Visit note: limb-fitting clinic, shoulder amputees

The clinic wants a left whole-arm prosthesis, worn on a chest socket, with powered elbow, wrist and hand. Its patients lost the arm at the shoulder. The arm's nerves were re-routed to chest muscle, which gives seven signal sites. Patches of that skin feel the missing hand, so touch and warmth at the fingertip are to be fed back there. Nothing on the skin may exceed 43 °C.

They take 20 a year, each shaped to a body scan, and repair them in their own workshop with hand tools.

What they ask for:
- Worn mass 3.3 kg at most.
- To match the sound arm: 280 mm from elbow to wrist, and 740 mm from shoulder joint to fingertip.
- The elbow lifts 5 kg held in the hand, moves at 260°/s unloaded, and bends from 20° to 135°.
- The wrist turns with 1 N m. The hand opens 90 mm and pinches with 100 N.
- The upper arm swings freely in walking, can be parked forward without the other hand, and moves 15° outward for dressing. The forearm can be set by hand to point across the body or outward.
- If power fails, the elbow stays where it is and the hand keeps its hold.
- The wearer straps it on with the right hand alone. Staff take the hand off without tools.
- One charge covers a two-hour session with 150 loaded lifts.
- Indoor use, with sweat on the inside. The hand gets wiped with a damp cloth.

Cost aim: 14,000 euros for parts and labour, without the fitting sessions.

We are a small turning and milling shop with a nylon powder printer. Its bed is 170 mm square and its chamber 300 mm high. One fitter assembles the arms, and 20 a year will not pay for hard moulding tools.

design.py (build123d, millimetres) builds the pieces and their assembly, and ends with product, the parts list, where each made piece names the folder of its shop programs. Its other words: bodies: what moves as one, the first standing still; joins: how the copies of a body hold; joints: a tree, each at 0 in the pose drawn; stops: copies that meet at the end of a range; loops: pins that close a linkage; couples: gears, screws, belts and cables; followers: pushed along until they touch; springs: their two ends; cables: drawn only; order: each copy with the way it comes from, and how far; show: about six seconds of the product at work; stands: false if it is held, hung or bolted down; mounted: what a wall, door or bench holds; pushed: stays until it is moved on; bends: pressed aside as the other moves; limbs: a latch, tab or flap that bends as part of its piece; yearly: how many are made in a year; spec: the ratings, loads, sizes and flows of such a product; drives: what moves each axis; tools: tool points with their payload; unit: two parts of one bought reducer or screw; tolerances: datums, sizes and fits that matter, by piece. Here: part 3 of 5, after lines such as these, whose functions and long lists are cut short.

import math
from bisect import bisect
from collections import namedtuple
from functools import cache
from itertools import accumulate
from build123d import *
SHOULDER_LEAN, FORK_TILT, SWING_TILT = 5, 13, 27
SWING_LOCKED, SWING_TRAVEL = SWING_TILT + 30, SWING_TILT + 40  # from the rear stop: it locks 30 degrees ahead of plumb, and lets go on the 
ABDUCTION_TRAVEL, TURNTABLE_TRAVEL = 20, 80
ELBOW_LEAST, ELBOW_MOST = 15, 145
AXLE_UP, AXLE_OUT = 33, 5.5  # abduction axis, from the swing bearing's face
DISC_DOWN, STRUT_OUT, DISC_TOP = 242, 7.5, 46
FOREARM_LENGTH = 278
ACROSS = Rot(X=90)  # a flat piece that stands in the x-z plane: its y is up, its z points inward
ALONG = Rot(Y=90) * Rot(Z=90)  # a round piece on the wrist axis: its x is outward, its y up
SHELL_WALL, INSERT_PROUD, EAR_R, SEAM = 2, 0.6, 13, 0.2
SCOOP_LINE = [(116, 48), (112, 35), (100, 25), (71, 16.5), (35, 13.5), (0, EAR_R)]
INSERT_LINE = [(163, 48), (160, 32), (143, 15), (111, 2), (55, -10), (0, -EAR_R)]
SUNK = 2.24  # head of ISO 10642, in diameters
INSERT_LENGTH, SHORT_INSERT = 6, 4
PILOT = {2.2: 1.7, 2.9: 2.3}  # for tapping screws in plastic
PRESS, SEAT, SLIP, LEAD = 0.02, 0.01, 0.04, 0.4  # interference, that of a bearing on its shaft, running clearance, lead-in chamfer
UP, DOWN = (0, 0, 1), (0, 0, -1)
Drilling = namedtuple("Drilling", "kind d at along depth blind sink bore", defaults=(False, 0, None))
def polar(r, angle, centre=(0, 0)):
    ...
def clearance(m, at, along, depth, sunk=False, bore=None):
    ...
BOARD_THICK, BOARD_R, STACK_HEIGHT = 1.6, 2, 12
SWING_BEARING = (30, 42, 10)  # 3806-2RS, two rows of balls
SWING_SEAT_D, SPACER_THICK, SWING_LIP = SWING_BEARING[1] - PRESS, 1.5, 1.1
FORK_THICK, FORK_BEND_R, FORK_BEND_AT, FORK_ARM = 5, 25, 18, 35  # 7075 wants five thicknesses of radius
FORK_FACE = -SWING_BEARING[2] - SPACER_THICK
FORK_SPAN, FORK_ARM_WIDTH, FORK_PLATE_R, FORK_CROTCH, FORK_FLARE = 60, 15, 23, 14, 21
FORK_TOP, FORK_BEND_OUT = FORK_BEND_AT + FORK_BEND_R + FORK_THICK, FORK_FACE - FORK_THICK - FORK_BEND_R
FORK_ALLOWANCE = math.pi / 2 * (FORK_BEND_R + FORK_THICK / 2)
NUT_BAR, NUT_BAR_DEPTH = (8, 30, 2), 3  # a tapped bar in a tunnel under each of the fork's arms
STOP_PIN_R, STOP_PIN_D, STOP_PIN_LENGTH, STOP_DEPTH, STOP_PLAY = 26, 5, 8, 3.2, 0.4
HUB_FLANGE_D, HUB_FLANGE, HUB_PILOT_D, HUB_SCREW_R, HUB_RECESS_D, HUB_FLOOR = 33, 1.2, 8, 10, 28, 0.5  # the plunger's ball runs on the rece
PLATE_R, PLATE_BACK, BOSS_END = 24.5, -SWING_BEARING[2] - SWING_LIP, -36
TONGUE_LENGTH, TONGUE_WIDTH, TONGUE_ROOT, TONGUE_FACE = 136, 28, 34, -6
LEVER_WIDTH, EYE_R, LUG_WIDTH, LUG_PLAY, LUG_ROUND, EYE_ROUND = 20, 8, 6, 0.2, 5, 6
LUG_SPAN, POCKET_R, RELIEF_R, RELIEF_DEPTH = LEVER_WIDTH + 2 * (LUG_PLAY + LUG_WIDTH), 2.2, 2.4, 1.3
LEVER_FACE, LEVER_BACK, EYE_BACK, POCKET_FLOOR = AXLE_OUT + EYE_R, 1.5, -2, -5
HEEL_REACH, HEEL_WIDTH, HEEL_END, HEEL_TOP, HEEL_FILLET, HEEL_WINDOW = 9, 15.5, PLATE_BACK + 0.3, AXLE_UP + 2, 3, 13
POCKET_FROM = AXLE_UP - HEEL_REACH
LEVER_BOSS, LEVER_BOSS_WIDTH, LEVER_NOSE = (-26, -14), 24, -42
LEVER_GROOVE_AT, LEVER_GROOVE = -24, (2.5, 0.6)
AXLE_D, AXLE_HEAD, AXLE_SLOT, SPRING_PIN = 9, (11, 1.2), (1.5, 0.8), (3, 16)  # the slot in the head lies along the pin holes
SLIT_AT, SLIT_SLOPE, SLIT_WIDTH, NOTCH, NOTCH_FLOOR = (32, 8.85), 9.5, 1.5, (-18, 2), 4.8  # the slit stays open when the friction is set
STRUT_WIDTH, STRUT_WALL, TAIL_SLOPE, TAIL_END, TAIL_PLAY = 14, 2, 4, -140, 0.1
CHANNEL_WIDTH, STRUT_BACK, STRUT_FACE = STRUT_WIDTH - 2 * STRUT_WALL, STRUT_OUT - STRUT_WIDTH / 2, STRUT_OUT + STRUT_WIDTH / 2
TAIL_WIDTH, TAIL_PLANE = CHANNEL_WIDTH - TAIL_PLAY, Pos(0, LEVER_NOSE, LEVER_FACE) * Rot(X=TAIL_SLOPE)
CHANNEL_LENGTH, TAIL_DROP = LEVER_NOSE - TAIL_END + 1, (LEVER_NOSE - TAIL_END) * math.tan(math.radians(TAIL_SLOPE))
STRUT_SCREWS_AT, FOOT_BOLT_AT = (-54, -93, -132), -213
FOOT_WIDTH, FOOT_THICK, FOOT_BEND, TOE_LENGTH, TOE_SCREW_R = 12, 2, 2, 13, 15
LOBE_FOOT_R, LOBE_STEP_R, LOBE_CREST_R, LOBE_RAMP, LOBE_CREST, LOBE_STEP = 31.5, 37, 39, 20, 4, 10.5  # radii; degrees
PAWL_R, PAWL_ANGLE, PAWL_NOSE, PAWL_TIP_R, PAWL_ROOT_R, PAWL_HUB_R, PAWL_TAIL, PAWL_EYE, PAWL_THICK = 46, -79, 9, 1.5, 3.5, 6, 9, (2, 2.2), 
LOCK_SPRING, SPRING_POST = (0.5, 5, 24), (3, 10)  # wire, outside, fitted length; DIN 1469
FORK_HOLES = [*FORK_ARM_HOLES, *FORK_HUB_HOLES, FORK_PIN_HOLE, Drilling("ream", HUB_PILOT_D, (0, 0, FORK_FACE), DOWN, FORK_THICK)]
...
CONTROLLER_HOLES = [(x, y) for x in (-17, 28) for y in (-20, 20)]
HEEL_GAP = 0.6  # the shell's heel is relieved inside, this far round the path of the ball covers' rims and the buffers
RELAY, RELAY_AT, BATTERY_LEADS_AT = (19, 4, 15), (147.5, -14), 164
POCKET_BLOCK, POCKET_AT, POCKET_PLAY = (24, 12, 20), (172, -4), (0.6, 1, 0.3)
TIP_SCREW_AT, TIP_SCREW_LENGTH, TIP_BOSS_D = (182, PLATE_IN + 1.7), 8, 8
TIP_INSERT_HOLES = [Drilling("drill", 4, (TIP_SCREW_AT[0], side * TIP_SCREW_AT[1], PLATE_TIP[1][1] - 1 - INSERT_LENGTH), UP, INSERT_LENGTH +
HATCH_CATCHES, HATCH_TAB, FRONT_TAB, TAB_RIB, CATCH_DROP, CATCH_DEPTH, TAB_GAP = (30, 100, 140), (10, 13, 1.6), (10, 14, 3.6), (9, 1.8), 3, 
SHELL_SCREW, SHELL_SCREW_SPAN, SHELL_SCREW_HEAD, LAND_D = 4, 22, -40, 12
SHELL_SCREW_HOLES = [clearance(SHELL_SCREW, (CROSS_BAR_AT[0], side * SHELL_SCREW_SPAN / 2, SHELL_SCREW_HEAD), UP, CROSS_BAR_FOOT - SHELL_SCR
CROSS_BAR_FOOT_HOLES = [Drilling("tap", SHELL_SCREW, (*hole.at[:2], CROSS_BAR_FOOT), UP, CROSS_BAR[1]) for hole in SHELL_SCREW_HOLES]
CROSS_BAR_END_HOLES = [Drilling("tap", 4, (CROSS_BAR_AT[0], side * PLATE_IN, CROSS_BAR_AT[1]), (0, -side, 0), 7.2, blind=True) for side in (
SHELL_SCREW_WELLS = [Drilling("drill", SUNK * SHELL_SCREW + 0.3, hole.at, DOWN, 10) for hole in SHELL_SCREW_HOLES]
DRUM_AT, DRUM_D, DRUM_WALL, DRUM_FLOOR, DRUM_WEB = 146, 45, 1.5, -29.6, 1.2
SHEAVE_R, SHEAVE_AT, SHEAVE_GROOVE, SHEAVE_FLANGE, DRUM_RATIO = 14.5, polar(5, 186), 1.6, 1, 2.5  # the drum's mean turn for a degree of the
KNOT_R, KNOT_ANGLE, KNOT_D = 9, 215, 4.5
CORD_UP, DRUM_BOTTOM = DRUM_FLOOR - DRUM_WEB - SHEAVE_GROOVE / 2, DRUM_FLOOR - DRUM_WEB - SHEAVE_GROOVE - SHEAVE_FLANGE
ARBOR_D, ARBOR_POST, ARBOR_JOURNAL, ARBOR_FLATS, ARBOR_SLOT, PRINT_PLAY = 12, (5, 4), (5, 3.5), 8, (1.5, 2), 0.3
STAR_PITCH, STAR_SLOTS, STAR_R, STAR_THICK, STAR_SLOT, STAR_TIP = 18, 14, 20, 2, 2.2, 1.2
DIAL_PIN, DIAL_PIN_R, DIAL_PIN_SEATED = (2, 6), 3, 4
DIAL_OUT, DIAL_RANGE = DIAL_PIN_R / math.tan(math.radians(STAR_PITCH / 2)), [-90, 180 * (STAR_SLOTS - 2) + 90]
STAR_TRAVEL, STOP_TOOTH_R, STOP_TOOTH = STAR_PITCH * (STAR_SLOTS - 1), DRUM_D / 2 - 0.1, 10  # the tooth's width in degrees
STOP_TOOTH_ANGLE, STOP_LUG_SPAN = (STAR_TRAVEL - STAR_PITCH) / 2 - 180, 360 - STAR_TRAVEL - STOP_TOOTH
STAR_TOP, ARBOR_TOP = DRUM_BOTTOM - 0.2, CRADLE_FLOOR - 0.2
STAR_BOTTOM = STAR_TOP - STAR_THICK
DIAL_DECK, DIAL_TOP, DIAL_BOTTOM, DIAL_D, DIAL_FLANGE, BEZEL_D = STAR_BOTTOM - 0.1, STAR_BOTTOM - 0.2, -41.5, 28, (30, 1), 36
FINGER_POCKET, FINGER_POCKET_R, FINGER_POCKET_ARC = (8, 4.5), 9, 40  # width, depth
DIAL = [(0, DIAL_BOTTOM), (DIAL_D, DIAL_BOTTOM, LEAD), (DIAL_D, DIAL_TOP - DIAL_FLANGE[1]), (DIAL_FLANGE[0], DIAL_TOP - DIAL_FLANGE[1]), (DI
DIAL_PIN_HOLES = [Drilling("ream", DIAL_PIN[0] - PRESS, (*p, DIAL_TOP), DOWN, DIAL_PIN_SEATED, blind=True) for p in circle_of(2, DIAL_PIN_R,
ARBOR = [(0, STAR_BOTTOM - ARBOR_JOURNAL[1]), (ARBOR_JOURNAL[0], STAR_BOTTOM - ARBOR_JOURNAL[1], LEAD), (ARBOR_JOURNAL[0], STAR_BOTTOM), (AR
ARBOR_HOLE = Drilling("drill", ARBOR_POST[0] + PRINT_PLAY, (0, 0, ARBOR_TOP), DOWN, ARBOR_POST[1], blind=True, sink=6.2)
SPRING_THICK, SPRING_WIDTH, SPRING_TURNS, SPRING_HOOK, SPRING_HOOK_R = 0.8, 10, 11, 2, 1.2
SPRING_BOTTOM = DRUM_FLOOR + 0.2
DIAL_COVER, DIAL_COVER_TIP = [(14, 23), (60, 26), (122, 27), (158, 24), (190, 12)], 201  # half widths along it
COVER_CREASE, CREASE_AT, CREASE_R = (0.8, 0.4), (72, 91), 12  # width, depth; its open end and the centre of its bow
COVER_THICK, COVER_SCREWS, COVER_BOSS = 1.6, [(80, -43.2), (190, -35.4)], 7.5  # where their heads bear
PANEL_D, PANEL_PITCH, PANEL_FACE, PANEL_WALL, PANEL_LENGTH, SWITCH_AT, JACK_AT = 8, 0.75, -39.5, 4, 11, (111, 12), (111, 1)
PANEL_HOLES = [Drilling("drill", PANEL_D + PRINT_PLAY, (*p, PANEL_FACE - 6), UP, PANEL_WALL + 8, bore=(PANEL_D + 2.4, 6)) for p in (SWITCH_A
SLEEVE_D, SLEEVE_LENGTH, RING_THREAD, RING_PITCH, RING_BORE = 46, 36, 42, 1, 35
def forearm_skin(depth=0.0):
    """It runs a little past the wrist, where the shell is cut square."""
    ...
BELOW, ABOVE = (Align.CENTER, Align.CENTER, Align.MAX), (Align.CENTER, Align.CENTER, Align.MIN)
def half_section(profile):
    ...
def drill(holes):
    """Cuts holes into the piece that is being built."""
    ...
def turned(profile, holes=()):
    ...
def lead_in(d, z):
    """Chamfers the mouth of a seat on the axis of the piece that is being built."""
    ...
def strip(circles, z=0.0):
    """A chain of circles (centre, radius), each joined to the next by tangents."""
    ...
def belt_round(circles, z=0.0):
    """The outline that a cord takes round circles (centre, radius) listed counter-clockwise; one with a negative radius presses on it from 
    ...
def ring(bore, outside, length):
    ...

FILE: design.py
# ================================================================ shoulder
def lock_lobe():
    """From behind: a ramp, the crest, the ledge with the pawl's seat, the step, and the foot round the stop pin."""
    reach = LOBE_STEP_R + PAWL_TIP_R
    trail = math.degrees(math.acos((PAWL_R ** 2 + reach ** 2 - PAWL_NOSE ** 2) / (2 * PAWL_R * reach)))
    tip = PAWL_ANGLE + SWING_TILT - FORK_TILT - SWING_LOCKED + trail
    ledge = tip + math.degrees(math.asin(PAWL_TIP_R / reach))
    crest, end = ledge + LOBE_CREST, ledge - LOBE_STEP
    pawl_seat = [polar(PAWL_TIP_R, a, polar(reach, tip)) for a in (ledge + 90, tip + 135, tip + 180)]
    with BuildSketch() as lobe:
        with BuildLine():
            ThreePointArc(*(polar(LOBE_CREST_R, a) for a in (crest, (crest + ledge) / 2, ledge)))
            Line(polar(LOBE_CREST_R, ledge), pawl_seat[0])
            ThreePointArc(*pawl_seat)
            ThreePointArc(*(polar(LOBE_STEP_R, a) for a in (tip, (tip + end) / 2, end)))
            Polyline(polar(LOBE_STEP_R, end), polar(LOBE_FOOT_R, end), polar(LOBE_FOOT_R - 1, end - 8), polar(FORK_PLATE_R - 1, end - 35), (0, 0), polar(FORK_PLATE_R - 1, crest + 40),
                     polar(LOBE_FOOT_R, crest + LOBE_RAMP), polar(LOBE_CREST_R, crest))
        make_face()
    return lobe.sketch


def fork_flat():
    """The fork's blank, about the swing axis."""
    outer, inner = (FORK_SPAN + FORK_ARM_WIDTH) / 2, (FORK_SPAN - FORK_ARM_WIDTH) / 2
    tips = FORK_BEND_AT + FORK_ALLOWANCE + FORK_ARM
    with BuildSketch() as flat:
        Polygon((FORK_PLATE_R, 0), (FORK_PLATE_R, 17), (outer, FORK_BEND_AT + FORK_FLARE), (outer, tips), (-outer, tips), (-outer, FORK_BEND_AT + FORK_FLARE), (-FORK_PLATE_R, 17), (-FORK_PLATE_R, 0), align=None)
        fillet(flat.vertices().filter_by_position(Axis.Y, 1, tips - 1), 12)
        with Locations((0, FORK_BEND_AT + FORK_CROTCH + tips / 2)):
            SlotOverall(tips, 2 * inner, rotation=90, mode=Mode.SUBTRACT)
        fillet(flat.vertices().group_by(Axis.Y)[-1], 4)
        Circle(FORK_PLATE_R)
        add(lock_lobe())
    return flat.sketch


def fork_bend():
    """The part of the blank that lies in the bend, wrapped round it; its cut edges stay square to the sheet."""
    zone = (fork_flat() & Pos(0, FORK_BEND_AT + FORK_ALLOWANCE / 2) * Rectangle(4 * FORK_SPAN, FORK_ALLOWANCE, mode=Mode.PRIVATE)).face()

    def wrapped(point, reach):
        turn = math.pi / 2 * (point.Y - FORK_BEND_AT) / FORK_ALLOWANCE
        r = reach / math.cos(turn - math.pi / 4)
        return Vector(point.X, FORK_BEND_AT + r * math.sin(turn), FORK_BEND_OUT + r * math.cos(turn))

    outlines = [Wire([Edge.make_spline([wrapped(edge @ (k / 8), reach) for k in range(9)], parameters=list(range(9))) for edge in zone.outer_wire().order_edges()]) for reach in (FORK_BEND_R / 2, FORK_BEND_R + 2 * FORK_THICK)]
    plane = Plane((-FORK_SPAN, FORK_BEND_AT, FORK_BEND_OUT), z_dir=(1, 0, 0))
    return Solid.make_loft(outlines, ruled=True) & Solid.make_cylinder(FORK_BEND_R + FORK_THICK, 2 * FORK_SPAN, plane) - Solid.make_cylinder(FORK_BEND_R, 2 * FORK_SPAN, plane)


def make_fork():
    flat, bend = fork_flat(), fork_bend()
    arms = split(flat, Plane((0, FORK_BEND_AT + FORK_ALLOWANCE, 0), z_dir=(0, 1, 0)))
    plate = split(flat, Plane((0, FORK_BEND_AT, 0), z_dir=(0, -1, 0)))
    with BuildPart() as fork:
        extrude(Pos(0, 0, FORK_FACE) * plate, FORK_THICK, dir=DOWN)
        add(bend)
        extrude(Pos(0, FORK_TOP, FORK_BEND_OUT) * Rot(X=-90) * Pos(0, -FORK_BEND_AT - FORK_ALLOWANCE) * arms, FORK_THICK, dir=(0, -1, 0))
        drill(FORK_HOLES)
    return fork.part


def nut_bar_outline():
    with BuildSketch() as outline:
        RectangleRounded(*NUT_BAR[:2], 1.5)
    return outline.sketch


def make_nut_bar():
    with BuildPart() as bar:
        extrude(nut_bar_outline(), NUT_BAR[2])
        drill(NUT_BAR_HOLES)
    return bar.part


def make_swing_hub():
    return turned(SWING_HUB, SWING_HUB_HOLES)


def hub_spacer_outline():
    with BuildSketch() as outline:
        Circle(HUB_FLANGE_D / 2 + 1)
        Circle(SWING_BEARING[0] / 2 + 0.1, mode=Mode.SUBTRACT)
    return outline.sketch


def make_hub_spacer():
    with BuildPart() as spacer:
        extrude(hub_spacer_outline(), SPACER_THICK)
    return spacer.part


def arc_groove(plane, r, first, sweep, width):
    with BuildSketch(plane) as groove:
        SlotArc(Edge.make_three_point_arc(*(polar(r, first + k * sweep / 2) for k in range(3))), width)
    return groove.sketch


def make_swing_plate():
    top, gap = AXLE_UP + EYE_R, LEVER_WIDTH + 2 * LUG_PLAY
    with BuildPart() as plate:
        with BuildSketch(Plane.XY.offset(PLATE_BACK)) as outline:
            half = [(LUG_SPAN / 2, top), (LUG_SPAN / 2, 0), (PLATE_R - 0.5, 0), (TONGUE_ROOT / 2, BOSS_END), (TONGUE_WIDTH / 2, BOSS_END - 20), (TONGUE_WIDTH / 2, -TONGUE_LENGTH)]
            Polygon(*half[::-1], *((-x, y) for x, y in half), align=None)
            fillet(outline.vertices().group_by(Axis.Y)[0], 5)
            Circle(PLATE_R)
            fillet([v for v in outline.vertices() if abs(math.hypot(v.X, v.Y) - PLATE_R) < 0.01], 7)
        extrude(amount=-PLATE_BACK)
        with Locations((0, BOSS_END, TONGUE_FACE)):
            Box(2 * TONGUE_ROOT, TONGUE_LENGTH, -TONGUE_FACE, align=(Align.CENTER, Align.MAX, Align.MIN), mode=Mode.SUBTRACT)
        with BuildSketch(Plane.YZ.offset(-LUG_SPAN / 2)) as lug:
            with Locations((AXLE_UP, LEVER_FACE / 2)):
                Rectangle(2 * EYE_R, LEVER_FACE)
            fillet(lug.vertices().group_by(Axis.Y)[-1], LUG_ROUND)
        extrude(amount=LUG_SPAN)
        with Locations((0, AXLE_UP)):
            Box(gap, 4 * EYE_R, LEVER_FACE, align=ABOVE, mode=Mode.SUBTRACT)
        with BuildSketch():
            with Locations((0, POCKET_FROM)):
                RectangleRounded(gap, 4 * EYE_R, RELIEF_R, align=(Align.CENTER, Align.MIN))
                with GridLocations(gap - 2 * RELIEF_R, 1, 2, 1), Locations((0, RELIEF_R - RELIEF_DEPTH)):
                    Circle(RELIEF_R)  # clears the eye's square corners
        extrude(amount=POCKET_FLOOR, mode=Mode.SUBTRACT)
        with BuildSketch():
            with Locations((0, POCKET_FROM + HEEL_WINDOW / 2)):
                RectangleRounded(gap, HEEL_WINDOW, POCKET_R)
        extrude(amount=PLATE_BACK, mode=Mode.SUBTRACT)
        Cylinder(SWING_SEAT_D / 2, SWING_BEARING[2], align=BELOW, mode=Mode.SUBTRACT)
        Cylinder(SWING_BEARING[1] / 2 - 1.5, -PLATE_BACK, align=BELOW, mode=Mode.SUBTRACT)
        short = math.degrees(STOP_PLAY / 2 / STOP_PIN_R)
        extrude(arc_groove(Plane.XY.offset(PLATE_BACK), STOP_PIN_R, -90 - SWING_TRAVEL / 2 + short, SWING_TRAVEL - 2 * short, STOP_PIN_D + STOP_PLAY), STOP_DEPTH, dir=UP, mode=Mode.SUBTRACT)
        lead_in(SWING_SEAT_D, 0)
        drill([LUG_BORE, *LUG_PIN_HOLES, PAWL_PIN_HOLE, SPRING_POST_HOLE])
    return plate.part


def lock_pawl_outline():
    """About its pivot; at rest its nose points at the swing axis."""
    with BuildSketch() as outline:
        add(strip([((0, 0), PAWL_HUB_R), ((0, -PAWL_TAIL), PAWL_EYE[1])]))
        add(strip([((0, 0), PAWL_ROOT_R), (polar(-PAWL_NOSE, PAWL_ANGLE), PAWL_TIP_R)]))
        fillet(outline.vertices().sort_by_distance(polar(-PAWL_HUB_R / 2, PAWL_ANGLE))[:2], PAWL_TIP_R)
    return outline.sketch


def make_lock_pawl():
    with BuildPart() as pawl:
        extrude(lock_pawl_outline(), PAWL_THICK, dir=UP)
        drill(PAWL_HOLES)
    return pawl.part


def make_pawl_pin():
    return turned(PAWL_PIN)


def make_lock_spring():
    wire, outside, length = LOCK_SPRING
    return ring(outside - 2 * wire, outside, length)


def heel_face(z, off=0.0):
    """The point (y, z) at that height on the heel's stop face, or so far off it."""
    slope = math.radians(ABDUCTION_TRAVEL)
    return AXLE_UP - (HEEL_REACH + off) / math.cos(slope) + (AXLE_OUT - z) * math.tan(slope), z


def make_lever():
    top, tip = AXLE_UP + EYE_R, LEVER_FACE - TAIL_DROP
    with BuildPart() as lever:
        with BuildSketch(Plane.YZ) as side:
            Polygon((top, EYE_BACK), (top, LEVER_FACE), (LEVER_NOSE, LEVER_FACE), (TAIL_END, tip), (TAIL_END, LEVER_BACK), (NOTCH[0], LEVER_BACK), (NOTCH[0], NOTCH_FLOOR), (NOTCH[1], NOTCH_FLOOR),
                    (NOTCH[1], LEVER_BACK), heel_face(LEVER_BACK), heel_face(HEEL_END), (HEEL_TOP, HEEL_END), (HEEL_TOP, EYE_BACK), align=None)
            fillet(side.vertices().sort_by_distance(heel_face(LEVER_BACK))[0], HEEL_FILLET)
            fillet(side.vertices().group_by(Axis.X)[-1].sort_by(Axis.Y)[-1], EYE_ROUND)
        extrude(amount=LEVER_BOSS_WIDTH, both=True)
        with BuildSketch() as plan:
            steps = [(LEVER_WIDTH, top, LEVER_BOSS[1] + 5), (LEVER_BOSS_WIDTH, LEVER_BOSS[1], LEVER_BOSS[0]), (STRUT_WIDTH, LEVER_BOSS[0] - 3, LEVER_NOSE + 5), (TAIL_WIDTH, LEVER_NOSE, TAIL_END)]
            half = [(width / 2, y) for width, *ys in steps for y in ys]
            Polygon(*half[::-1], *((-x, y) for x, y in half), align=None)
            fillet([v for v in plan.vertices() if TAIL_END < v.Y < top - 1], 3.5)
        extrude(amount=2 * LEVER_FACE, both=True, mode=Mode.INTERSECT)
        with Locations((0, AXLE_UP, EYE_BACK)), GridLocations(HEEL_WIDTH + LEVER_WIDTH, 1, 2, 1):
            Box(LEVER_WIDTH, 4 * EYE_R, -HEEL_END, align=BELOW, mode=Mode.SUBTRACT)
        with Locations(Pos(0, *SLIT_AT) * Rot(X=SLIT_SLOPE)):
            Box(2 * LEVER_WIDTH, SLIT_AT[0] - NOTCH[1] + 3, SLIT_WIDTH, align=(Align.CENTER, Align.MAX, Align.CENTER), mode=Mode.SUBTRACT)
        with Locations((0, LEVER_GROOVE_AT, LEVER_FACE)):
            Box(2 * LEVER_WIDTH, *LEVER_GROOVE, align=BELOW, mode=Mode.SUBTRACT)
        drill([LEVER_BORE, *LEVER_HOLES])
    return lever.part


def make_axle():
    with BuildPart() as axle:
        revolve(half_section(AXLE), Axis.Z)
        with Locations((0, 0, LUG_SPAN / 2 + AXLE_HEAD[1])):
            Box(2 * AXLE_D, *AXLE_SLOT, align=BELOW, mode=Mode.SUBTRACT)
        drill(AXLE_HOLES)
    return axle.part


def make_strut():
    with BuildPart() as strut:
        with BuildSketch(Plane.XZ.offset(0.2 - LEVER_NOSE)):
            with Locations((0, STRUT_OUT)):
                Rectangle(STRUT_WIDTH, STRUT_WIDTH)
        extrude(amount=DISC_DOWN + LEVER_NOSE - 0.2)
        chamfer(strut.edges().filter_by(Axis.Y).group_by(Axis.Z)[-1], 1)
        with BuildSketch(TAIL_PLANE):
            SlotCenterToCenter(2 * CHANNEL_LENGTH, CHANNEL_WIDTH, rotation=90)
        extrude(amount=-STRUT_WIDTH, mode=Mode.SUBTRACT)
        drill([*STRUT_HOLES, STRUT_END_HOLE])
    return strut.part


def foot_outline(end):
    """From the eye round the bolt down to that height."""
    with BuildSketch(Plane.XY.offset(STRUT_FACE)) as outline:
        with Locations((0, FOOT_BOLT_AT)):
            Circle(FOOT_WIDTH / 2)
            Rectangle(FOOT_WIDTH, FOOT_BOLT_AT - end, align=(Align.CENTER, Align.MAX))
    return outline.sketch


def make_strut_foot():
    """An angle that keeps the strut from turning on the disc's screw."""
    sole, top = -DISC_DOWN, FOOT_BOLT_AT + FOOT_WIDTH
    with BuildPart() as foot:
        with BuildSketch(Plane.YZ) as side:
            Polygon((sole, STRUT_FACE), (top, STRUT_FACE), (top, STRUT_FACE + FOOT_THICK), (sole + FOOT_THICK, STRUT_FACE + FOOT_THICK), (sole + FOOT_THICK, STRUT_FACE + TOE_LENGTH), (sole, STRUT_FACE + TOE_LENGTH), align=None)
            for inset in (0, FOOT_THICK):
                fillet(side.vertices().sort_by_distance((sole + inset, STRUT_FACE + inset))[0], FOOT_BEND + FOOT_THICK - inset)
        extrude(amount=FOOT_WIDTH, both=True)
        extrude(foot_outline(sole), TOE_LENGTH, dir=UP, mode=Mode.INTERSECT)
        drill([FOOT_BOLT_HOLE, TOE_HOLE])
    return foot.part

# ================================================================ turntable
def make_adapter_disc():
    return turned(ADAPTER_DISC, DISC_HOLES)


def make_collar():
    return turned(COLLAR, COLLAR_HOLES)


def table_ring_outline():
    with BuildSketch() as outline:
        Circle(COLLAR_BORE / 2 - 0.15)
        Circle(DISC_D / 2 + 0.3, mode=Mode.SUBTRACT)
    return outline.sketch


def make_slide_ring():
    with BuildPart() as slide:
        extrude(table_ring_outline(), SLIDE_THICK)
    return slide.part


def make_friction_ring():
    with BuildPart() as friction:
        extrude(table_ring_outline(), FRICTION_THICK)
    return friction.part


def make_turntable():
    short = math.degrees(STOP_PLAY / 2 / TABLE_PIN_R)
    with BuildPart() as table:
        revolve(half_section(TURNTABLE), Axis.Z)
        groove = arc_groove(Plane.XY.offset(TABLE_TOP), TABLE_PIN_R, TABLE_PIN_ANGLE - TURNTABLE_TRAVEL + short, 2 * (TURNTABLE_TRAVEL - short), TABLE_PIN_D + STOP_PLAY)
        extrude(groove, TABLE_GROOVE, dir=DOWN, mode=Mode.SUBTRACT)
        drill(TABLE_SCREW_HOLES)
    return table.part


# ================================================================ elbow
def make_elbow_housing():
    with BuildPart() as housing:
        with BuildSketch(Plane.XY.offset(-HOUSING_HALF)) as outline:
            Circle(HOUSING_R)
            Rectangle(PEDESTAL_WIDTH, TABLE_BOTTOM, align=(Align.CENTER, Align.MIN))
            fillet([v for v in outline.vertices() if 1 < v.Y < HOUSING_R], 8)
        extrude(amount=HOUSING_HALF + SPLINE_SEAT)
        for d, floor in HOUSING_BORES:
            with Locations((0, 0, floor)):
                Cylinder(d / 2, SPLINE_SEAT - floor, align=ABOVE, mode=Mode.SUBTRACT)
        for seat_mouth in HOUSING_LEAD_INS:
            lead_in(*seat_mouth)
        drill([*HOUSING_SPLINE_HOLES, *HOUSING_BUFFER_HOLES, *HOUSING_TOP_HOLES, *HOUSING_SIDE_HOLES, *HOUSING_FOOT_HOLES])
    return housing.part


def make_elbow_lid():
    return turned(LID, LID_HOLES)


def make_output_hub():
    return turned(OUTPUT_HUB, OUTPUT_HUB_HOLES)


def make_input_hub():
    return turned(INPUT_HUB, INPUT_HUB_HOLES)


def make_clamp_ring():
    return turned(CLAMP_RING, CLAMP_RING_HOLES)


def make_wave_shaft():
    with BuildPart() as shaft:
        revolve(half_section(WAVE_SHAFT), Axis.Z)
        for start, end in SHAFT_FLATS:
            with Locations((SHAFT_D / 2 - FLAT_DEPTH, 0, start)):
                Box(SHAFT_D, SHAFT_D, end - start, align=(Align.MIN, Align.CENTER, Align.MIN), mode=Mode.SUBTRACT)
    return shaft.part


def make_circular_spline():
    profile = [(CUP_D + 0.2, SPLINE_SEAT - SPLINE_PILOT), (SPLINE_PILOT_D - SLIP, SPLINE_SEAT - SPLINE_PILOT, 0.2), (SPLINE_PILOT_D - SLIP, SPLINE_SEAT), (SPLINE_D, SPLINE_SEAT), (SPLINE_D, SPLINE_TOP), (CUP_D + 0.2, SPLINE_TOP)]
    return turned(profile, [clearance(3, (*p, SPLINE_TOP), DOWN, SPLINE_THICK) for p in SPLINE_SCREWS])


def make_flexspline():
    profile = [(CUP_BORE, CUP_FOOT), (CUP_BOSS_D, CUP_FOOT), (CUP_BOSS_D, CUP_FLOOR - 0.6), (CUP_D, CUP_FLOOR - 0.6), (CUP_D, SPLINE_TOP - 0.3), (CUP_D - 1, SPLINE_TOP - 0.3), (CUP_D - 1, CUP_FLOOR), (CUP_BORE, CUP_FLOOR)]
    return turned(profile, [Drilling("drill", HUB_DOWEL[0] + 0.1, (*HUB_DOWEL_AT, CUP_FOOT), UP, CUP_BOSS), *(clearance(5, (*p, CUP_FOOT), UP, CUP_BOSS) for p in CUP_SCREWS)])


WAVE_THREAD = Drilling("tap", 3, (WAVE_HUB_D / 2, 0, WAVE_SCREW_AT), (-1, 0, 0), WAVE_HUB_D / 2)


def make_wave_generator():
    return turned([(SHAFT_D, SHAFT_FOOT), (WAVE_HUB_D, SHAFT_FOOT), (WAVE_HUB_D, SPLINE_SEAT), (CUP_D - 1.2, SPLINE_SEAT, 0.3), (CUP_D - 1.2, SPLINE_TOP, 0.3), (SHAFT_D, SPLINE_TOP)], [WAVE_THREAD])


def pulley_body(teeth, r, bore):
    """The flat in its bore drives it."""
    low, high = BELT_IN - 0.3, BELT_IN + BELT_WIDTH + 0.3
    with BuildPart() as pulley:
        revolve(half_section([(0, PULLEY_FROM), (bore + 2, PULLEY_FROM), (bore + 2, low - 0.7), (2 * r + 2, low - 0.7), (2 * r + 2, low), (2 * r, low), (2 * r, high), (2 * r + 2, high), (2 * r + 2, SHAFT_END), (0, SHAFT_END)]), Axis.Z)
        with Locations((0, 0, low)), PolarLocations(r - 0.2, teeth):
            Cylinder(0.55, high - low, align=ABOVE, mode=Mode.SUBTRACT)
        extrude(shaft_bore(bore + SLIP), SHAFT_END, dir=UP, mode=Mode.SUBTRACT)
    return pulley.part


def make_big_pulley():
    return pulley_body(BIG_TEETH, BIG_R, SHAFT_D)


def make_small_pulley():
    return pulley_body(SMALL_TEETH, SMALL_R, MOTOR_SHAFT_D)


def make_belt():
    with BuildPart() as belt:
        for grow, mode in ((BELT_THICK, Mode.ADD), (0, Mode.SUBTRACT)):
            extrude(belt_round([((0, 0), BIG_R + grow), (MOTOR_AT, SMALL_R + grow), (IDLER_AT, grow - IDLER_R - BELT_THICK)], BELT_IN), BELT_WIDTH, dir=UP, mode=mode)
    return belt.part


def guard_outline(grow):
    waist = polar(IDLER_R + BELT_THICK + GUARD_WAIST, -90, IDLER_AT)
    with BuildSketch(Plane.XY.offset(PLATE_OUT)) as outline:
        add(strip([((0, 0), BIG_R + grow), (waist, GUARD_WAIST + grow), (MOTOR_AT, SMALL_R + grow)]))
        with Locations(IDLER_AT):
            Circle(IDLER_R + grow - GUARD_GAP / 2)
    return outline.sketch


def make_belt_guard():
    """A tray under the belt with a fence round it, which the shell's flank closes; its foot is notched for the collar."""
    inner, outer = guard_outline(GUARD_GAP), guard_outline(GUARD_GAP + GUARD_WALL)
    with BuildPart() as guard:
        extrude(outer, GUARD_HEIGHT, dir=UP)
        for x, y in GUARD_SCREWS:
            extrude(strip([((x, y), 3.5), ((x, y + 8), 3.5)], PLATE_OUT), GUARD_LUG, dir=UP)
        extrude(inner, GUARD_HEIGHT, dir=UP, mode=Mode.SUBTRACT)
        with BuildSketch(Plane.XY.offset(PLATE_OUT)):
            add(outer)
            with Locations((GUARD_FLOOR[0], 0)):
                Rectangle(GUARD_FLOOR[1] - GUARD_FLOOR[0], 6 * BIG_R, align=(Align.MIN, Align.CENTER), mode=Mode.INTERSECT)
            with Locations(IDLER_AT):
                Circle(IDLER_R + 2 * GUARD_PLAY, mode=Mode.SUBTRACT)
        extrude(amount=GUARD_WALL)
        chord = math.sqrt((COLLAR_D / 2) ** 2 - PLATE_OUT ** 2)
        with Locations(Rot(Z=180 - ELBOW_MOST - ELBOW_OVERRUN) * Pos(TABLE_BOTTOM - GUARD_PLAY, -chord - GUARD_PLAY, PLATE_OUT)):
            Box(DISC_TOP - TABLE_BOTTOM, COLLAR_D / 2, GUARD_NOTCH, align=Align.MIN, mode=Mode.SUBTRACT)
        with Locations(*((*p, PLATE_OUT) for p in MOTOR_SCREWS)):
            Cylinder(3.8, GUARD_LUG, align=ABOVE, mode=Mode.SUBTRACT)
        drill([clearance(3, (*p, PLATE_OUT), UP, GUARD_LUG) for p in GUARD_SCREWS])
    return guard.part


MOTOR_THREADS = [Drilling("tap", 3, (x - MOTOR_AT[0], y - MOTOR_AT[1], PLATE_IN), DOWN, 5) for x, y in MOTOR_SCREWS]
BRAKE_THREADS = [Drilling("tap", 3, (x - MOTOR_AT[0], y - MOTOR_AT[1], -PLATE_IN), UP, 5) for x, y in BRAKE_SCREWS]
MOTOR_BACK = PLATE_IN - MOTOR_LENGTH


def make_elbow_stator():
    """Flange, Hall board and wound core."""
    bore, face = MOTOR_SHAFT_D + 0.1, PLATE_IN
    return turned([(bore, MOTOR_BACK + 3), (MOTOR_D - 7, MOTOR_BACK + 3), (MOTOR_D - 7, face - 7), (MOTOR_D, face - 7), (MOTOR_D, face - 5.5), (30, face - 5.5), (30, face), (MOTOR_PILOT_D - SLIP, face), (MOTOR_PILOT_D - SLIP, face + 3, 0.3), (bore, face + 3)], MOTOR_THREADS)


def make_elbow_rotor():
    """The bell, with a flatted shaft end for the pulley and one for the brake."""
    tail, rim = BRAKE_LENGTH - PLATE_IN - BRAKE_HUB, PLATE_IN - 8
    with BuildPart() as rotor:
        revolve(half_section([(0, tail), (MOTOR_SHAFT_D, tail, 0.3), (MOTOR_SHAFT_D, MOTOR_BACK), (MOTOR_D, MOTOR_BACK, 1), (MOTOR_D, rim), (MOTOR_D - 6, rim), (MOTOR_D - 6, MOTOR_BACK + 2.5), (MOTOR_SHAFT_D, MOTOR_BACK + 2.5),
                              (MOTOR_SHAFT_D, SHAFT_END, 0.3), (0, SHAFT_END)]), Axis.Z)
        with Locations(*((MOTOR_SHAFT_D / 2 - FLAT_DEPTH, 0, z) for z in (tail, PULLEY_FROM))):
            Box(MOTOR_SHAFT_D, MOTOR_SHAFT_D, BRAKE_HUB + 1, align=(Align.MIN, Align.CENTER, Align.MIN), mode=Mode.SUBTRACT)
    return rotor.part


def make_brake():
    face = BRAKE_LENGTH - PLATE_IN
    with BuildPart() as brake:
        revolve(half_section([(BRAKE_BORE, -PLATE_IN), (BRAKE_D, -PLATE_IN, 0.5), (BRAKE_D, face, 0.5), (BRAKE_BORE, face), (BRAKE_BORE, face - 1.5), (BRAKE_D - 6, face - 1.5), (BRAKE_D - 6, face - 4.1), (BRAKE_BORE, face - 4.1)]), Axis.Z)
        extrude(strip([(polar(r, RELEASE_ANGLE), 2.5) for r in (BRAKE_D / 2, RELEASE_REACH)], face - 3), 2, dir=UP)  # the hand release lies under the hood's ramp, and is reached with the hatch off
        drill(BRAKE_THREADS)
    return brake.part


def make_brake_disc():
    """It floats on the flat of the motor's shaft, between the brake's two faces."""
    face, hub = BRAKE_LENGTH - PLATE_IN, BRAKE_BORE - 1
    with BuildPart() as disc:
        revolve(half_section([(0, face - BRAKE_HUB), (hub, face - BRAKE_HUB), (hub, face - 4), (BRAKE_D - 7, face - 4), (BRAKE_D - 7, face - 1.6), (hub, face - 1.6), (hub, face), (0, face)]), Axis.Z)
        extrude(shaft_bore(MOTOR_SHAFT_D + SLIP), PLATE_IN, dir=DOWN, mode=Mode.SUBTRACT)
    return disc.part


def make_motor_hood():
    """It covers motor and brake, and its ramp closes the scoop up to the insert; its cheeks lie against the frame plates."""
    bore, inside, half = BRAKE_D + 1 + 2 * MOTOR_SHIFT, 2 * (HOOD_R - HOOD_WALL), PLATE_IN - 0.05
    profile = [(bore, -half), (2 * HOOD_R, -half), (2 * HOOD_R, half), (bore, half), (bore, half - HOOD_WALL), (inside, half - HOOD_WALL), (inside, HOOD_WALL - half), (bore, HOOD_WALL - half)]
    with BuildPart() as hood:
        with Locations(Pos(*polar(HOOD_R - HOOD_WALL / 2, RAMP_ANGLE)) * Rot(Z=RAMP_SLOPE)):
            Box(RAMP_LENGTH, HOOD_WALL, 4 * PLATE_IN, align=(Align.MIN, Align.CENTER, Align.CENTER))
            with Locations((RAMP_NOTCH, 0, LEAD_CLIP_AT)):
                Box(RAMP_LENGTH, 2 * HOOD_WALL, LEAD_D + 1, align=(Align.MIN, Align.CENTER, Align.CENTER), mode=Mode.SUBTRACT)
        add(forearm_skin(SHELL_WALL + 0.6).moved((ACROSS * Pos(*MOTOR_AT)).inverse()), mode=Mode.INTERSECT)
        revolve(Rot(Z=HOOD_ARC[0]) * half_section(profile), Axis.Z, HOOD_ARC[1] - HOOD_ARC[0])
        with BuildSketch(Plane.YZ):
            with Locations((HOOD_R + LEAD_D / 2, LEAD_CLIP_AT)):
                Circle(LEAD_D / 2 + HOOD_WALL - 0.1)
                Circle(LEAD_D / 2, mode=Mode.SUBTRACT)
                Rectangle(2 * LEAD_D, 0.75 * LEAD_D, align=(Align.MIN, Align.CENTER), mode=Mode.SUBTRACT)
        extrude(amount=2, both=True)  # the lead from the shoulder snaps in here
    return hood.part


def make_magnet_ring():
    bore, outside, thick = MAGNET_RING
    return turned([(bore, -thick), (outside, -thick), (outside, 0), (LIP_D - 0.1, 0), (LIP_D - 0.1, LIP - 0.3), (bore, LIP - 0.3)])


def plate_outline(z, slots):
    """Both frame plates: the flanks of the hub meet the buffers, and the dip clears the collar."""
    def tangent(point, side):
        return polar(PLATE_HUB_R, math.degrees(math.atan2(point[1], point[0]) + side * math.acos(PLATE_HUB_R / math.hypot(*point))))

    with BuildSketch(Plane.XY.offset(z)) as outline:
        with BuildLine():
            Polyline(tangent(PLATE_LINE[0], -1), *PLATE_LINE, tangent(PLATE_LINE[-1], 1))
            ThreePointArc(tangent(PLATE_LINE[-1], 1), (-PLATE_HUB_R, 0), tangent(PLATE_LINE[0], -1))
        make_face()
        fillet(outline.vertices().filter_by_position(Axis.X, PLATE_HUB_R, 200), 4)
        for window in PLATE_WINDOWS:
            add(strip(window), mode=Mode.SUBTRACT)
        for centre, width in slots:
            with Locations(centre):
                SlotCenterToCenter(2 * MOTOR_SHIFT, width, mode=Mode.SUBTRACT)
    return outline.sketch


def frame_plate(z, slots, holes):
    with BuildPart() as plate:
        extrude(plate_outline(z, slots), PLATE_THICK, dir=UP)
        drill(holes)
    return plate.part


def make_drive_plate():
    return frame_plate(PLATE_IN, MOTOR_SLOTS, DRIVE_PLATE_HOLES)


def make_output_plate():
    return frame_plate(-PLATE_OUT, BRAKE_SLOTS, OUTPUT_PLATE_HOLES)


def make_frame_spacer():
    return turned(FRAME_SPACER, FRAME_SPACER_HOLES)


def make_cross_bar():
    with BuildPart() as bar:
        with Locations((CROSS_BAR_AT[0], 0, CROSS_BAR_FOOT)):
            Box(CROSS_BAR[0], 2 * PLATE_IN, CROSS_BAR[1], align=ABOVE)
        drill([*CROSS_BAR_END_HOLES, *CROSS_BAR_FOOT_HOLES])
    return bar.part


def make_cord_roller():
    return turned(ROLLER)


def ball_half(middle, edge, top_middle, top_edge, half, top):
    """The front half of the elbow ball: a barrel below the axis, which rises to the round turntable."""
    def level(z, crown, side):
        corners = [Vector(0, half, z), Vector(0, -half, z)]
        return Wire([Edge.make_three_point_arc((side, -half, z), (crown, 0, z), (side, half, z)), Edge.make_line((side, half, z), corners[0]), Edge.make_line(*corners), Edge.make_line(corners[1], (side, -half, z))])

    return Solid.revolve(Face(level(0, middle, edge)), 90, Axis.Y) + Solid.make_loft([level(0, middle, edge), level(top, top_middle, top_edge)], ruled=True)


def make_ball_cover():
    top, top_edge, inside, floor = TABLE_BOTTOM - 0.3, math.sqrt(COVER_R ** 2 - COVER_HALF ** 2), COVER_R - COVER_WALL, COVER_R - CORD_GROOVE[1]
    post_end = PEDESTAL_WIDTH / 2 + COVER_POST[1]
    with BuildPart() as cover:
        add(ball_half(COVER_R, COVER_EDGE_R, COVER_R, top_edge, COVER_HALF, top))
        under_skin = ball_half(*(r - BALL_SEAM[1] for r in (COVER_R, COVER_EDGE_R, COVER_R, top_edge)), COVER_HALF, top)
        add(Solid.make_cylinder(2 * COVER_R, BALL_SEAM[0], Plane.XY.offset(BALL_SEAM_UP)) - under_skin, mode=Mode.SUBTRACT)
        drill([Drilling("drill", BALL_VENT_D, (COVER_R, side * BALL_VENT_AT[0], BALL_VENT_AT[1]), (-1, 0, 0), 8) for side in (-1, 1)])
        with Locations((COVER_R + 0.3, 0, top)):
            Box(*COVER_BLOCK, align=(Align.MAX, Align.CENTER, Align.MAX))
        add(ball_half(inside, COVER_EDGE_R - COVER_EDGE_WALL, inside, top_edge - 1, HOUSING_HALF + 0.2, TABLE_BOTTOM), mode=Mode.SUBTRACT)
        with Locations(Plane((post_end, 0, COVER_SCREW_UP), z_dir=(1, 0, 0))):
            Cylinder(4, inside + 0.5 - post_end, align=ABOVE)
        revolve(Rot(Y=-COVER_RIB_END) * Pos(HOUSING_R, 0) * Face.make_rect(2 * (floor - 0.3 - HOUSING_R), CORD_GROOVE[0] + 1), Axis.Y, 90 + COVER_RIB_END)  # a rib under the cord
        for r, half in ((HOUSING_R, 2 * COVER_HALF), (LID_D / 2, LID_STEP)):
            Cylinder(r + PRINT_PLAY, 2 * half, rotation=(90, 0, 0), mode=Mode.SUBTRACT)
        with Locations(COVER_FOOT, *(Rot(Y=90 - a) * Pos(0, 0, COVER_FOOT_SEAT) for a in COVER_PADS)):
            Cylinder(4.5, COVER_FOOT_SEAT - HOUSING_R, align=BELOW)
        with BuildSketch(Plane.XZ):
            with Locations((0, -COVER_R)):
                Rectangle(4 * COVER_R, 2 * (COVER_R + top - COVER_BLOCK[2]))
            with Locations((0, COVER_R)):
                SlotCenterToCenter(2 * COVER_R, 2 * floor, rotation=90, mode=Mode.SUBTRACT)
        extrude(amount=CORD_GROOVE[0] / 2, both=True, mode=Mode.SUBTRACT)
        with BuildSketch(Plane.XZ):
            with Locations((0, 2)):
                Rectangle(2 * COVER_R, top - COVER_BLOCK[2] - 2, align=Align.MIN)
            Circle(floor, mode=Mode.SUBTRACT)
        extrude(amount=CORD_SLIT / 2, both=True, mode=Mode.SUBTRACT)
        drill([clearance(3, (COVER_R + 1, 0, COVER_SCREW_UP), (-1, 0, 0), COVER_R - 10, bore=(6.2, COVER_R + 1 - COVER_SEAT))])
        foot = Plane(COVER_FOOT)
        drill([clearance(2.5, foot.origin, -foot.z_dir, COVER_FOOT_SEAT - HOUSING_R, sunk=True), Drilling("drill", 2.5 * SUNK, foot.origin, foot.z_dir, 2)])
        split(bisect_by=Plane.YZ.offset(SEAM))
    return cover.part


def make_cover_post():
    d, length, stud = COVER_POST
    return turned([(0, -stud), (3, -stud, 0.3), (3, 0), (d, 0), (d, length), (3, length), (3, length - 5), (0, length - 5)])


# ================================================================ forearm
def side_region(edges):
    """A region drawn in the forearm's side view, right through it."""
    return Solid.extrude(Face(Wire(edges)).moved(Pos(0, -60, 0)), (0, 120, 0))


def side_line(line):
    points = [Vector(x, 0, z) for x, z in line]
    return Edge.make_spline(points, [(points[1] - points[0]).normalized(), Vector(-1, 0, 0)], scale=False)


def side_polyline(*corners):
    points = [Vector(x, 0, z) for x, z in corners]
    return [Edge.make_line(a, b) for a, b in zip(points, points[1:])]


@cache
def hatch_catches():
    """On the shell's inner face, below the seam: y runs toward the seam, z into the room."""
    seam, skin, frames = side_line(INSERT_LINE), forearm_skin(SHELL_WALL), []
    for x in HATCH_CATCHES:
        share = min((k / 200 for k in range(201)), key=lambda t: abs((seam @ t).X - x))
        upward = Vector(0, 1, 0).cross(seam % share)
        hits = [hit for face in skin.faces() for hit in face.find_intersection_points(Axis(seam @ share - upward * CATCH_DROP, (0, 1, 0)))]
        frames += [Location(Plane(point, x_dir=normal.cross(upward), z_dir=-normal)) for point, normal in hits]
    return frames


def heel_relief():
    """Half the section of the room that the ball covers' rims and the buffers turn in: x from the elbow's axis, y along it."""
    crown = Edge.make_three_point_arc((COVER_EDGE_R, -COVER_HALF), (COVER_R, 0), (COVER_EDGE_R, COVER_HALF))
    rims, buffer_end = [crown @ share for share in (0, 0.1, 0.9, 1)], HOUSING_HALF + BUFFER_LENGTH
    with BuildSketch() as relief:
        Polygon(*rims, (BUFFER_R + BUFFER_D / 2, buffer_end), (0, buffer_end), (0, -COVER_HALF), align=None)
        offset(amount=HEEL_GAP)
        split(bisect_by=Plane.YZ)
    return relief.sketch


def make_forearm_shell():
    seam = side_line(INSERT_LINE).moved(Pos(SEAM, 0, 0))  # the hatch lies on this rim, with play at its front end
    start, end = seam @ 0, seam @ 1
    heel = Edge.make_three_point_arc(end, (-9, 0, -19), (-12, 0, -30))
    region = side_region([seam, heel, *side_polyline((-12, -30), (-12, -50), (FOREARM_LENGTH, -50), (FOREARM_LENGTH, start.Z), (start.X, start.Z))])
    (root, _, nose, roof_start), (under, beyond, beside) = map(Vector, PLATE_TIP), POCKET_PLAY
    roof_end = nose + (nose - roof_start).normalized() * beyond
    with BuildPart() as lands:
        with Locations(*((*hole.at[:2], root.Y) for hole in TIP_INSERT_HOLES)):
            Cylinder(TIP_BOSS_D / 2, 20, align=BELOW)
        with Locations((DRUM_AT + DIAL_OUT, 0, STAR_TOP)):
            Cylinder(BEZEL_D / 2 + SHELL_WALL, 10, align=BELOW)  # keeps the dial's flange in its seat
        with Locations((POCKET_AT[0], 0, POCKET_AT[1])), GridLocations(1, 2 * PLATE_IN - 1 + POCKET_BLOCK[1], 1, 2):
            Box(*POCKET_BLOCK, align=(Align.MIN, Align.CENTER, Align.CENTER))
        with Locations(*(hole.at for hole in CROSS_BAR_FOOT_HOLES)):
            Cylinder(LAND_D / 2, 14, align=BELOW)
        with Locations(*((x, 0, z + COVER_BOSS) for x, z in COVER_SCREWS)):
            Cylinder(3.5, 10, align=BELOW)
        with Locations((SWITCH_AT[0], (SWITCH_AT[1] + JACK_AT[1]) / 2, PANEL_FACE + PANEL_WALL)):
            Box(PANEL_D + 4, SWITCH_AT[1] - JACK_AT[1] + PANEL_D + 4, 10, align=BELOW)
        with Locations(Pos(FOREARM_LENGTH + 1, 0, 0) * ALONG):
            Cylinder(SLEEVE_D, SLEEVE_LENGTH + 1, align=BELOW)
    with BuildPart() as shell:
        add((forearm_skin() - (forearm_skin(SHELL_WALL) - lands.part)) & region)
        with Locations(Pos(FOREARM_LENGTH, 0, 0) * ALONG):
            Cylinder(SLEEVE_D / 2 + 0.1, 2 * SLEEVE_LENGTH + 2, mode=Mode.SUBTRACT)
        with BuildSketch(Plane.XZ):
            Polygon((root.X, root.Y - under), (roof_end.X, root.Y - under), roof_end, roof_start, align=None)
        extrude(amount=PLATE_OUT + beside, both=True, mode=Mode.SUBTRACT)
        revolve(heel_relief(), Axis.Y, 180, mode=Mode.SUBTRACT)
        for x, d, top in ((0, DRUM_D, CRADLE_FLOOR), (DIAL_OUT, 2 * (DIAL_PIN_R + DIAL_PIN[0]), CRADLE_FLOOR), (DIAL_OUT, BEZEL_D, DIAL_DECK + 0.1)):
            with Locations((DRUM_AT + x, 0, top)):
                Cylinder(d / 2 + PRINT_PLAY, 30, align=BELOW, mode=Mode.SUBTRACT)
        drill([*TIP_INSERT_HOLES, *(Drilling("drill", hole.d + 0.4, hole.at, DOWN, 15) for hole in TIP_INSERT_HOLES)])
        with Locations(*hatch_catches()):
            Box(3, 3, 2 * CATCH_DEPTH + 0.4, mode=Mode.SUBTRACT)
        drill([*SHELL_SCREW_HOLES, *SHELL_SCREW_WELLS, *(Drilling("drill", PILOT[2.2], (x, 0, z), UP, COVER_BOSS) for x, z in COVER_SCREWS)])
        drill(PANEL_HOLES)
    return shell.part


def make_scoop_insert():
    rim, seam = side_line(SCOOP_LINE), side_line(INSERT_LINE)
    ear = Edge.make_three_point_arc(rim @ 1, (-EAR_R, 0, 0), seam @ 1)
    with BuildPart() as insert:
        add((forearm_skin(-INSERT_PROUD) - forearm_skin(SHELL_WALL)) & side_region([rim, ear, seam, Edge.make_line(seam @ 0, rim @ 0)]))
        add(Solid.make_box(0.8, 120, 60, Plane((EAR_R + 2, -60, -30))) - forearm_skin(0.1), mode=Mode.SUBTRACT)  # the seam of each ear cap
        width, length, thick = HATCH_TAB
        with Locations(*hatch_catches()):
            with Locations((0, length / 2 - 2, TAB_GAP)):
                Box(width, length, thick, align=ABOVE)
            with Locations((0, length - 4, TAB_GAP)):
                Box(width, 3, TAB_GAP + 0.3, align=BELOW)
            Box(*TAB_RIB, TAB_GAP, align=ABOVE)  # it bears on the shell either side of the bead
            with Locations((0, 0, -CATCH_DEPTH)):
                Cone(0.9, 0.9 + CATCH_DEPTH + TAB_GAP, CATCH_DEPTH + TAB_GAP, align=ABOVE)
        with Locations(*hatch_catches()[-2:]), Locations((0, FRONT_TAB[1] / 2 - 2, TAB_GAP)):
            Box(*FRONT_TAB, align=ABOVE)  # the front tabs are stiff: here the arch itself springs
    return insert.part

def make_dial_cover():
    """About the arbor's axis. Its deck fits the opening in the shell, and carries arbor and dial."""
    bore, recess, ledge = DIAL_D + PRINT_PLAY, DIAL_FLANGE[0] + 2 * PRINT_PLAY, DIAL_TOP - DIAL_FLANGE[1] - 0.1
    outer, under_skin, inner = (forearm_skin(-depth - 0.05).moved(Pos(-DRUM_AT, 0, 0)) for depth in (COVER_THICK, COVER_THICK - COVER_CREASE[1], 0))
    with BuildPart() as deck:
        with Locations((0, 0, DIAL_DECK)):
            Cylinder(DRUM_D / 2, 15, align=BELOW)
        add(under_skin, mode=Mode.INTERSECT)
    with BuildPart() as crease:
        with BuildSketch(Plane((-DRUM_AT, 0, CRADLE_FLOOR))):
            for r, mode in ((CREASE_R, Mode.ADD), (CREASE_R - COVER_CREASE[0], Mode.SUBTRACT)):
                add(strip([((x, 0), r) for x in CREASE_AT]), mode=mode)
            split(bisect_by=Plane.YZ.offset(CREASE_AT[0]))
        extrude(amount=30, dir=DOWN)
        add(under_skin, mode=Mode.SUBTRACT)
    with BuildPart() as cover:
        with BuildSketch(Plane.XY.offset(CRADLE_FLOOR)):
            with BuildLine():
                flank = [(x - DRUM_AT, half) for x, half in DIAL_COVER]
                rim = Spline(*flank, (DIAL_COVER_TIP - DRUM_AT, 0), *((x, -half) for x, half in flank[::-1]))
                ThreePointArc(rim @ 1, (flank[0][0] - 4, 0), rim @ 0)
            make_face()
        extrude(amount=30, dir=DOWN)
        add(outer - inner, mode=Mode.INTERSECT)
        add(deck.part)
        add(crease.part, mode=Mode.SUBTRACT)
        with Locations((0, 0, DIAL_DECK)):
            Cylinder(DRUM_D / 2 + PRINT_PLAY, SPRING_WIDTH, align=ABOVE, mode=Mode.SUBTRACT)
        with BuildSketch(Plane.XY.offset(DIAL_DECK)):
            add(wedge(DRUM_D / 2, 0, STOP_LUG_SPAN))
            Circle(STAR_R + PRINT_PLAY, mode=Mode.SUBTRACT)
        extrude(amount=STAR_THICK)
        with Locations((DIAL_OUT, 0)):
            add(turned([(0, DIAL_BOTTOM), (BEZEL_D, DIAL_BOTTOM, 2), (BEZEL_D, DIAL_DECK), (0, DIAL_DECK)]))
            add(turned([(0, DIAL_BOTTOM - 5), (bore + 20, DIAL_BOTTOM - 5), (bore, DIAL_BOTTOM + 0.5), (bore, ledge), (recess, ledge), (recess, STAR_TOP), (0, STAR_TOP)]), mode=Mode.SUBTRACT)
        with Locations((0, 0, DIAL_DECK)):
            Cylinder((ARBOR_JOURNAL[0] + PRINT_PLAY) / 2, ARBOR_JOURNAL[1] + PRINT_PLAY, align=BELOW, mode=Mode.SUBTRACT)
        drill([Drilling("drill", 2.6, (x - DRUM_AT, 0, z - 2), UP, 5, bore=(4.8, 2)) for x, z in COVER_SCREWS])
        drill([hole._replace(at=Vector(hole.at) - Vector(DRUM_AT, 0, 0)) for hole in PANEL_HOLES])
    return cover.part


def make_cradle():
    length, width = CRADLE_TO - CRADLE_FROM, BATTERY[1] + 2 * PRINT_PLAY
    board_posts = [(CONTROLLER_AT + x, y, CRADLE_TOP) for x, y in CONTROLLER_HOLES]
    with BuildPart() as cradle:
        with Locations((CRADLE_FROM + length / 2, 0, CRADLE_FLOOR)):
            Box(length, width + 2 * CRADLE_WALL, CRADLE_TOP - 2 - CRADLE_FLOOR, align=ABOVE)
        with Locations(*((x, 0, z) for x, z in CRADLE_SCREWS_AT)):
            Cylinder(5, 2 * PLATE_IN, rotation=(90, 0, 0))
        with Locations(*board_posts):
            Cylinder(BOARD_POST_D / 2, 10, align=BELOW)
        with Locations((DRUM_AT, 0, CRADLE_FLOOR)):
            Cylinder(ARBOR_POST[0] / 2, ARBOR_POST[1], align=BELOW)
        chamfer(cradle.edges().group_by(Axis.Z)[0], LEAD)
        with Locations((BATTERY_AT, 0, CRADLE_FLOOR + CRADLE_WALL)):
            Box(BATTERY[0] + 2 * PRINT_PLAY, width, 2 * BATTERY[2], align=ABOVE, mode=Mode.SUBTRACT)
        with Locations((BATTERY_LEADS_AT, -width / 2, CRADLE_TOP)):
            Box(16, 8, 10, align=BELOW, mode=Mode.SUBTRACT)  # for the battery's leads
        drill([Drilling("drill", 4, (x, side * PLATE_IN, z), (0, -side, 0), SHORT_INSERT + 1) for x, z in CRADLE_SCREWS_AT for side in (1, -1)])
        drill([Drilling("drill", PILOT[2.2], post, DOWN, 8.5) for post in board_posts])
    return cradle.part


def make_battery_lid():
    """It shuts the pack in. The controller lies on its rim and ribs, so that the plugs' pins end above its floor."""
    floor, high = BATTERY_LID
    with BuildPart() as lid:
        with BuildSketch():
            RectangleRounded(*CONTROLLER, BOARD_R)
        extrude(amount=-high)
        with BuildSketch():
            RectangleRounded(*(side - 2 * BATTERY_LID_RIB for side in CONTROLLER), 1)
            with Locations(*((x, 0) for x in BATTERY_LID_RIBS)):
                Rectangle(BATTERY_LID_RIB, CONTROLLER[1], mode=Mode.SUBTRACT)
            with Locations(*CONTROLLER_HOLES):
                Circle(BOARD_POST_D / 2, mode=Mode.SUBTRACT)
        extrude(amount=floor - high, mode=Mode.SUBTRACT)
        drill([Drilling("drill", 2.6, (*p, 0), DOWN, high) for p in CONTROLLER_HOLES])
    return lid.part


def make_balance_drum():
    """The spring's barrel over the cord's sheave; it runs on the arbor in the plane of the cord."""
    top, web, inside = CRADLE_FLOOR - PRINT_PLAY, DRUM_FLOOR - DRUM_WEB, DRUM_D - 2 * DRUM_WALL
    core, rim, flange = 2 * SHEAVE_R - CORD_D, 2 * (SHEAVE_R + CORD_D), DRUM_BOTTOM + SHEAVE_FLANGE
    knot = polar(KNOT_R, KNOT_ANGLE, SHEAVE_AT)
    with BuildPart() as drum:
        revolve(half_section([(0, web), (DRUM_D, web, LEAD), (DRUM_D, top, LEAD), (inside, top), (inside, DRUM_FLOOR), (0, DRUM_FLOOR)]), Axis.Z)
        with Locations(SHEAVE_AT):
            add(turned([(0, DRUM_BOTTOM), (rim, DRUM_BOTTOM), (rim, flange), (core, flange), (core, web), (0, web)]))
        with Locations((inside / 2, SPRING_THICK / 2, DRUM_FLOOR)):
            Box(4 * DRUM_WALL, ARBOR_SLOT[0], top - DRUM_FLOOR, align=ABOVE, mode=Mode.SUBTRACT)  # for the spring's hook
        drill([Drilling("drill", d, (*p, DRUM_FLOOR), DOWN, DRUM_FLOOR - DRUM_BOTTOM) for d, p in ((ARBOR_D + PRINT_PLAY, (0, 0)), (KNOT_D, knot))])
        drill([Drilling("drill", CORD_D + PRINT_PLAY, (*knot, CORD_UP), (*polar(1, KNOT_ANGLE), 0), SHEAVE_R - KNOT_R)])  # the cord goes through here to its knot
    return drum.part


def make_balance_spring():
    """Half turns about two centres, with a round hook at each end. Seen from above it runs outward clockwise, so the cord winds it up as the elbow extends."""
    first, last = ARBOR_D / 2 + 0.6, DRUM_D / 2 - DRUM_WALL - 0.6
    step = (last - first) / (2 * SPRING_TURNS)
    with BuildPart() as spring:
        with BuildSketch(Plane.XY.offset(SPRING_BOTTOM)) as band:
            with BuildLine():
                for grow in (-SPRING_THICK / 2, SPRING_THICK / 2):
                    for k in range(2 * SPRING_TURNS):
                        side, r = (-1) ** k, first + k * step + grow
                        ThreePointArc((side * r, 0), (-side * step / 2, -side * (r + step / 2)), (-side * (r + step), 0))
                for r in (first, last):
                    Line((r - SPRING_THICK / 2, 0), (r + SPRING_THICK / 2, 0))
            make_face()
            for r, side in ((first, -1), (last, 1)):
                with Locations((r + side * SPRING_HOOK / 2, side * SPRING_THICK / 2)):
                    Rectangle(SPRING_HOOK, SPRING_THICK)
                for inset in (SPRING_THICK / 2, -SPRING_THICK / 2):
                    fillet(band.vertices().sort_by_distance((r + side * inset, side * (SPRING_THICK / 2 + inset)))[0], SPRING_HOOK_R - inset)
        extrude(amount=SPRING_WIDTH, dir=UP)
    return spring.part


def make_balance_arbor():
    with BuildPart() as arbor:
        revolve(half_section(ARBOR), Axis.Z)
        with Locations((0, 0, STAR_TOP)), GridLocations(1, ARBOR_FLATS + ARBOR_D, 1, 2):
            Box(ARBOR_D, ARBOR_D, STAR_THICK, align=BELOW, mode=Mode.SUBTRACT)
        with BuildSketch(Plane.YZ.offset(ARBOR_D / 2 - ARBOR_SLOT[1])):
            with Locations((-SPRING_THICK / 2, SPRING_BOTTOM + SPRING_WIDTH)):
                SlotCenterToCenter(2 * SPRING_WIDTH, ARBOR_SLOT[0], rotation=90)
        extrude(amount=ARBOR_SLOT[1], mode=Mode.SUBTRACT)  # for the spring's hook
        drill([ARBOR_HOLE])
    return arbor.part


def wedge(r, middle, span):
    """A sector of a circle, so many degrees wide."""
    rim = [polar(r, middle + k * span / 2) for k in (-1, 0, 1)]
    return Face(Wire([Edge.make_line((0, 0), rim[0]), Edge.make_three_point_arc(*rim), Edge.make_line(rim[2], (0, 0))]))


def star_wheel_outline():
    """As it stands with the spring fully wound: the dial's pins are in its first two slots."""
    with BuildSketch(Plane.XY.offset(STAR_BOTTOM)) as outline:
        Circle(STAR_R)
        with PolarLocations(STAR_R, STAR_SLOTS, -STAR_PITCH / 2, STAR_SLOTS * STAR_PITCH):
            SlotCenterToCenter(2 * (STAR_R - DIAL_OUT + DIAL_PIN_R + LEAD), STAR_SLOT, mode=Mode.SUBTRACT)
        fillet([v for flank in outline.edges().filter_by(GeomType.LINE) for v in flank.vertices() if math.hypot(v.X, v.Y) > DIAL_OUT], STAR_TIP)
        add(wedge(STOP_TOOTH_R, STOP_TOOTH_ANGLE, STOP_TOOTH))
        with BuildSketch(mode=Mode.SUBTRACT):
            Circle(ARBOR_D / 2 + 0.1)
            Rectangle(2 * ARBOR_D, ARBOR_FLATS + 0.2, mode=Mode.INTERSECT)
    return outline.sketch


def make_star_wheel():
    with BuildPart() as wheel:
        extrude(star_wheel_outline(), STAR_THICK, dir=UP)
    return wheel.part


def make_balance_dial():
    with BuildPart() as dial:
        revolve(half_section(DIAL), Axis.Z)
        for turn in (0, 120, 240):
            extrude(arc_groove(Plane.XY.offset(DIAL_BOTTOM), FINGER_POCKET_R, turn, FINGER_POCKET_ARC, FINGER_POCKET[0]), FINGER_POCKET[1], dir=UP, mode=Mode.SUBTRACT)
        drill(DIAL_PIN_HOLES)
    return dial.part


def block(size, corner):
    with BuildPart() as piece:
        Box(*size, align=ABOVE)
        fillet(piece.edges().filter_by(Axis.X), corner)
    return piece.part
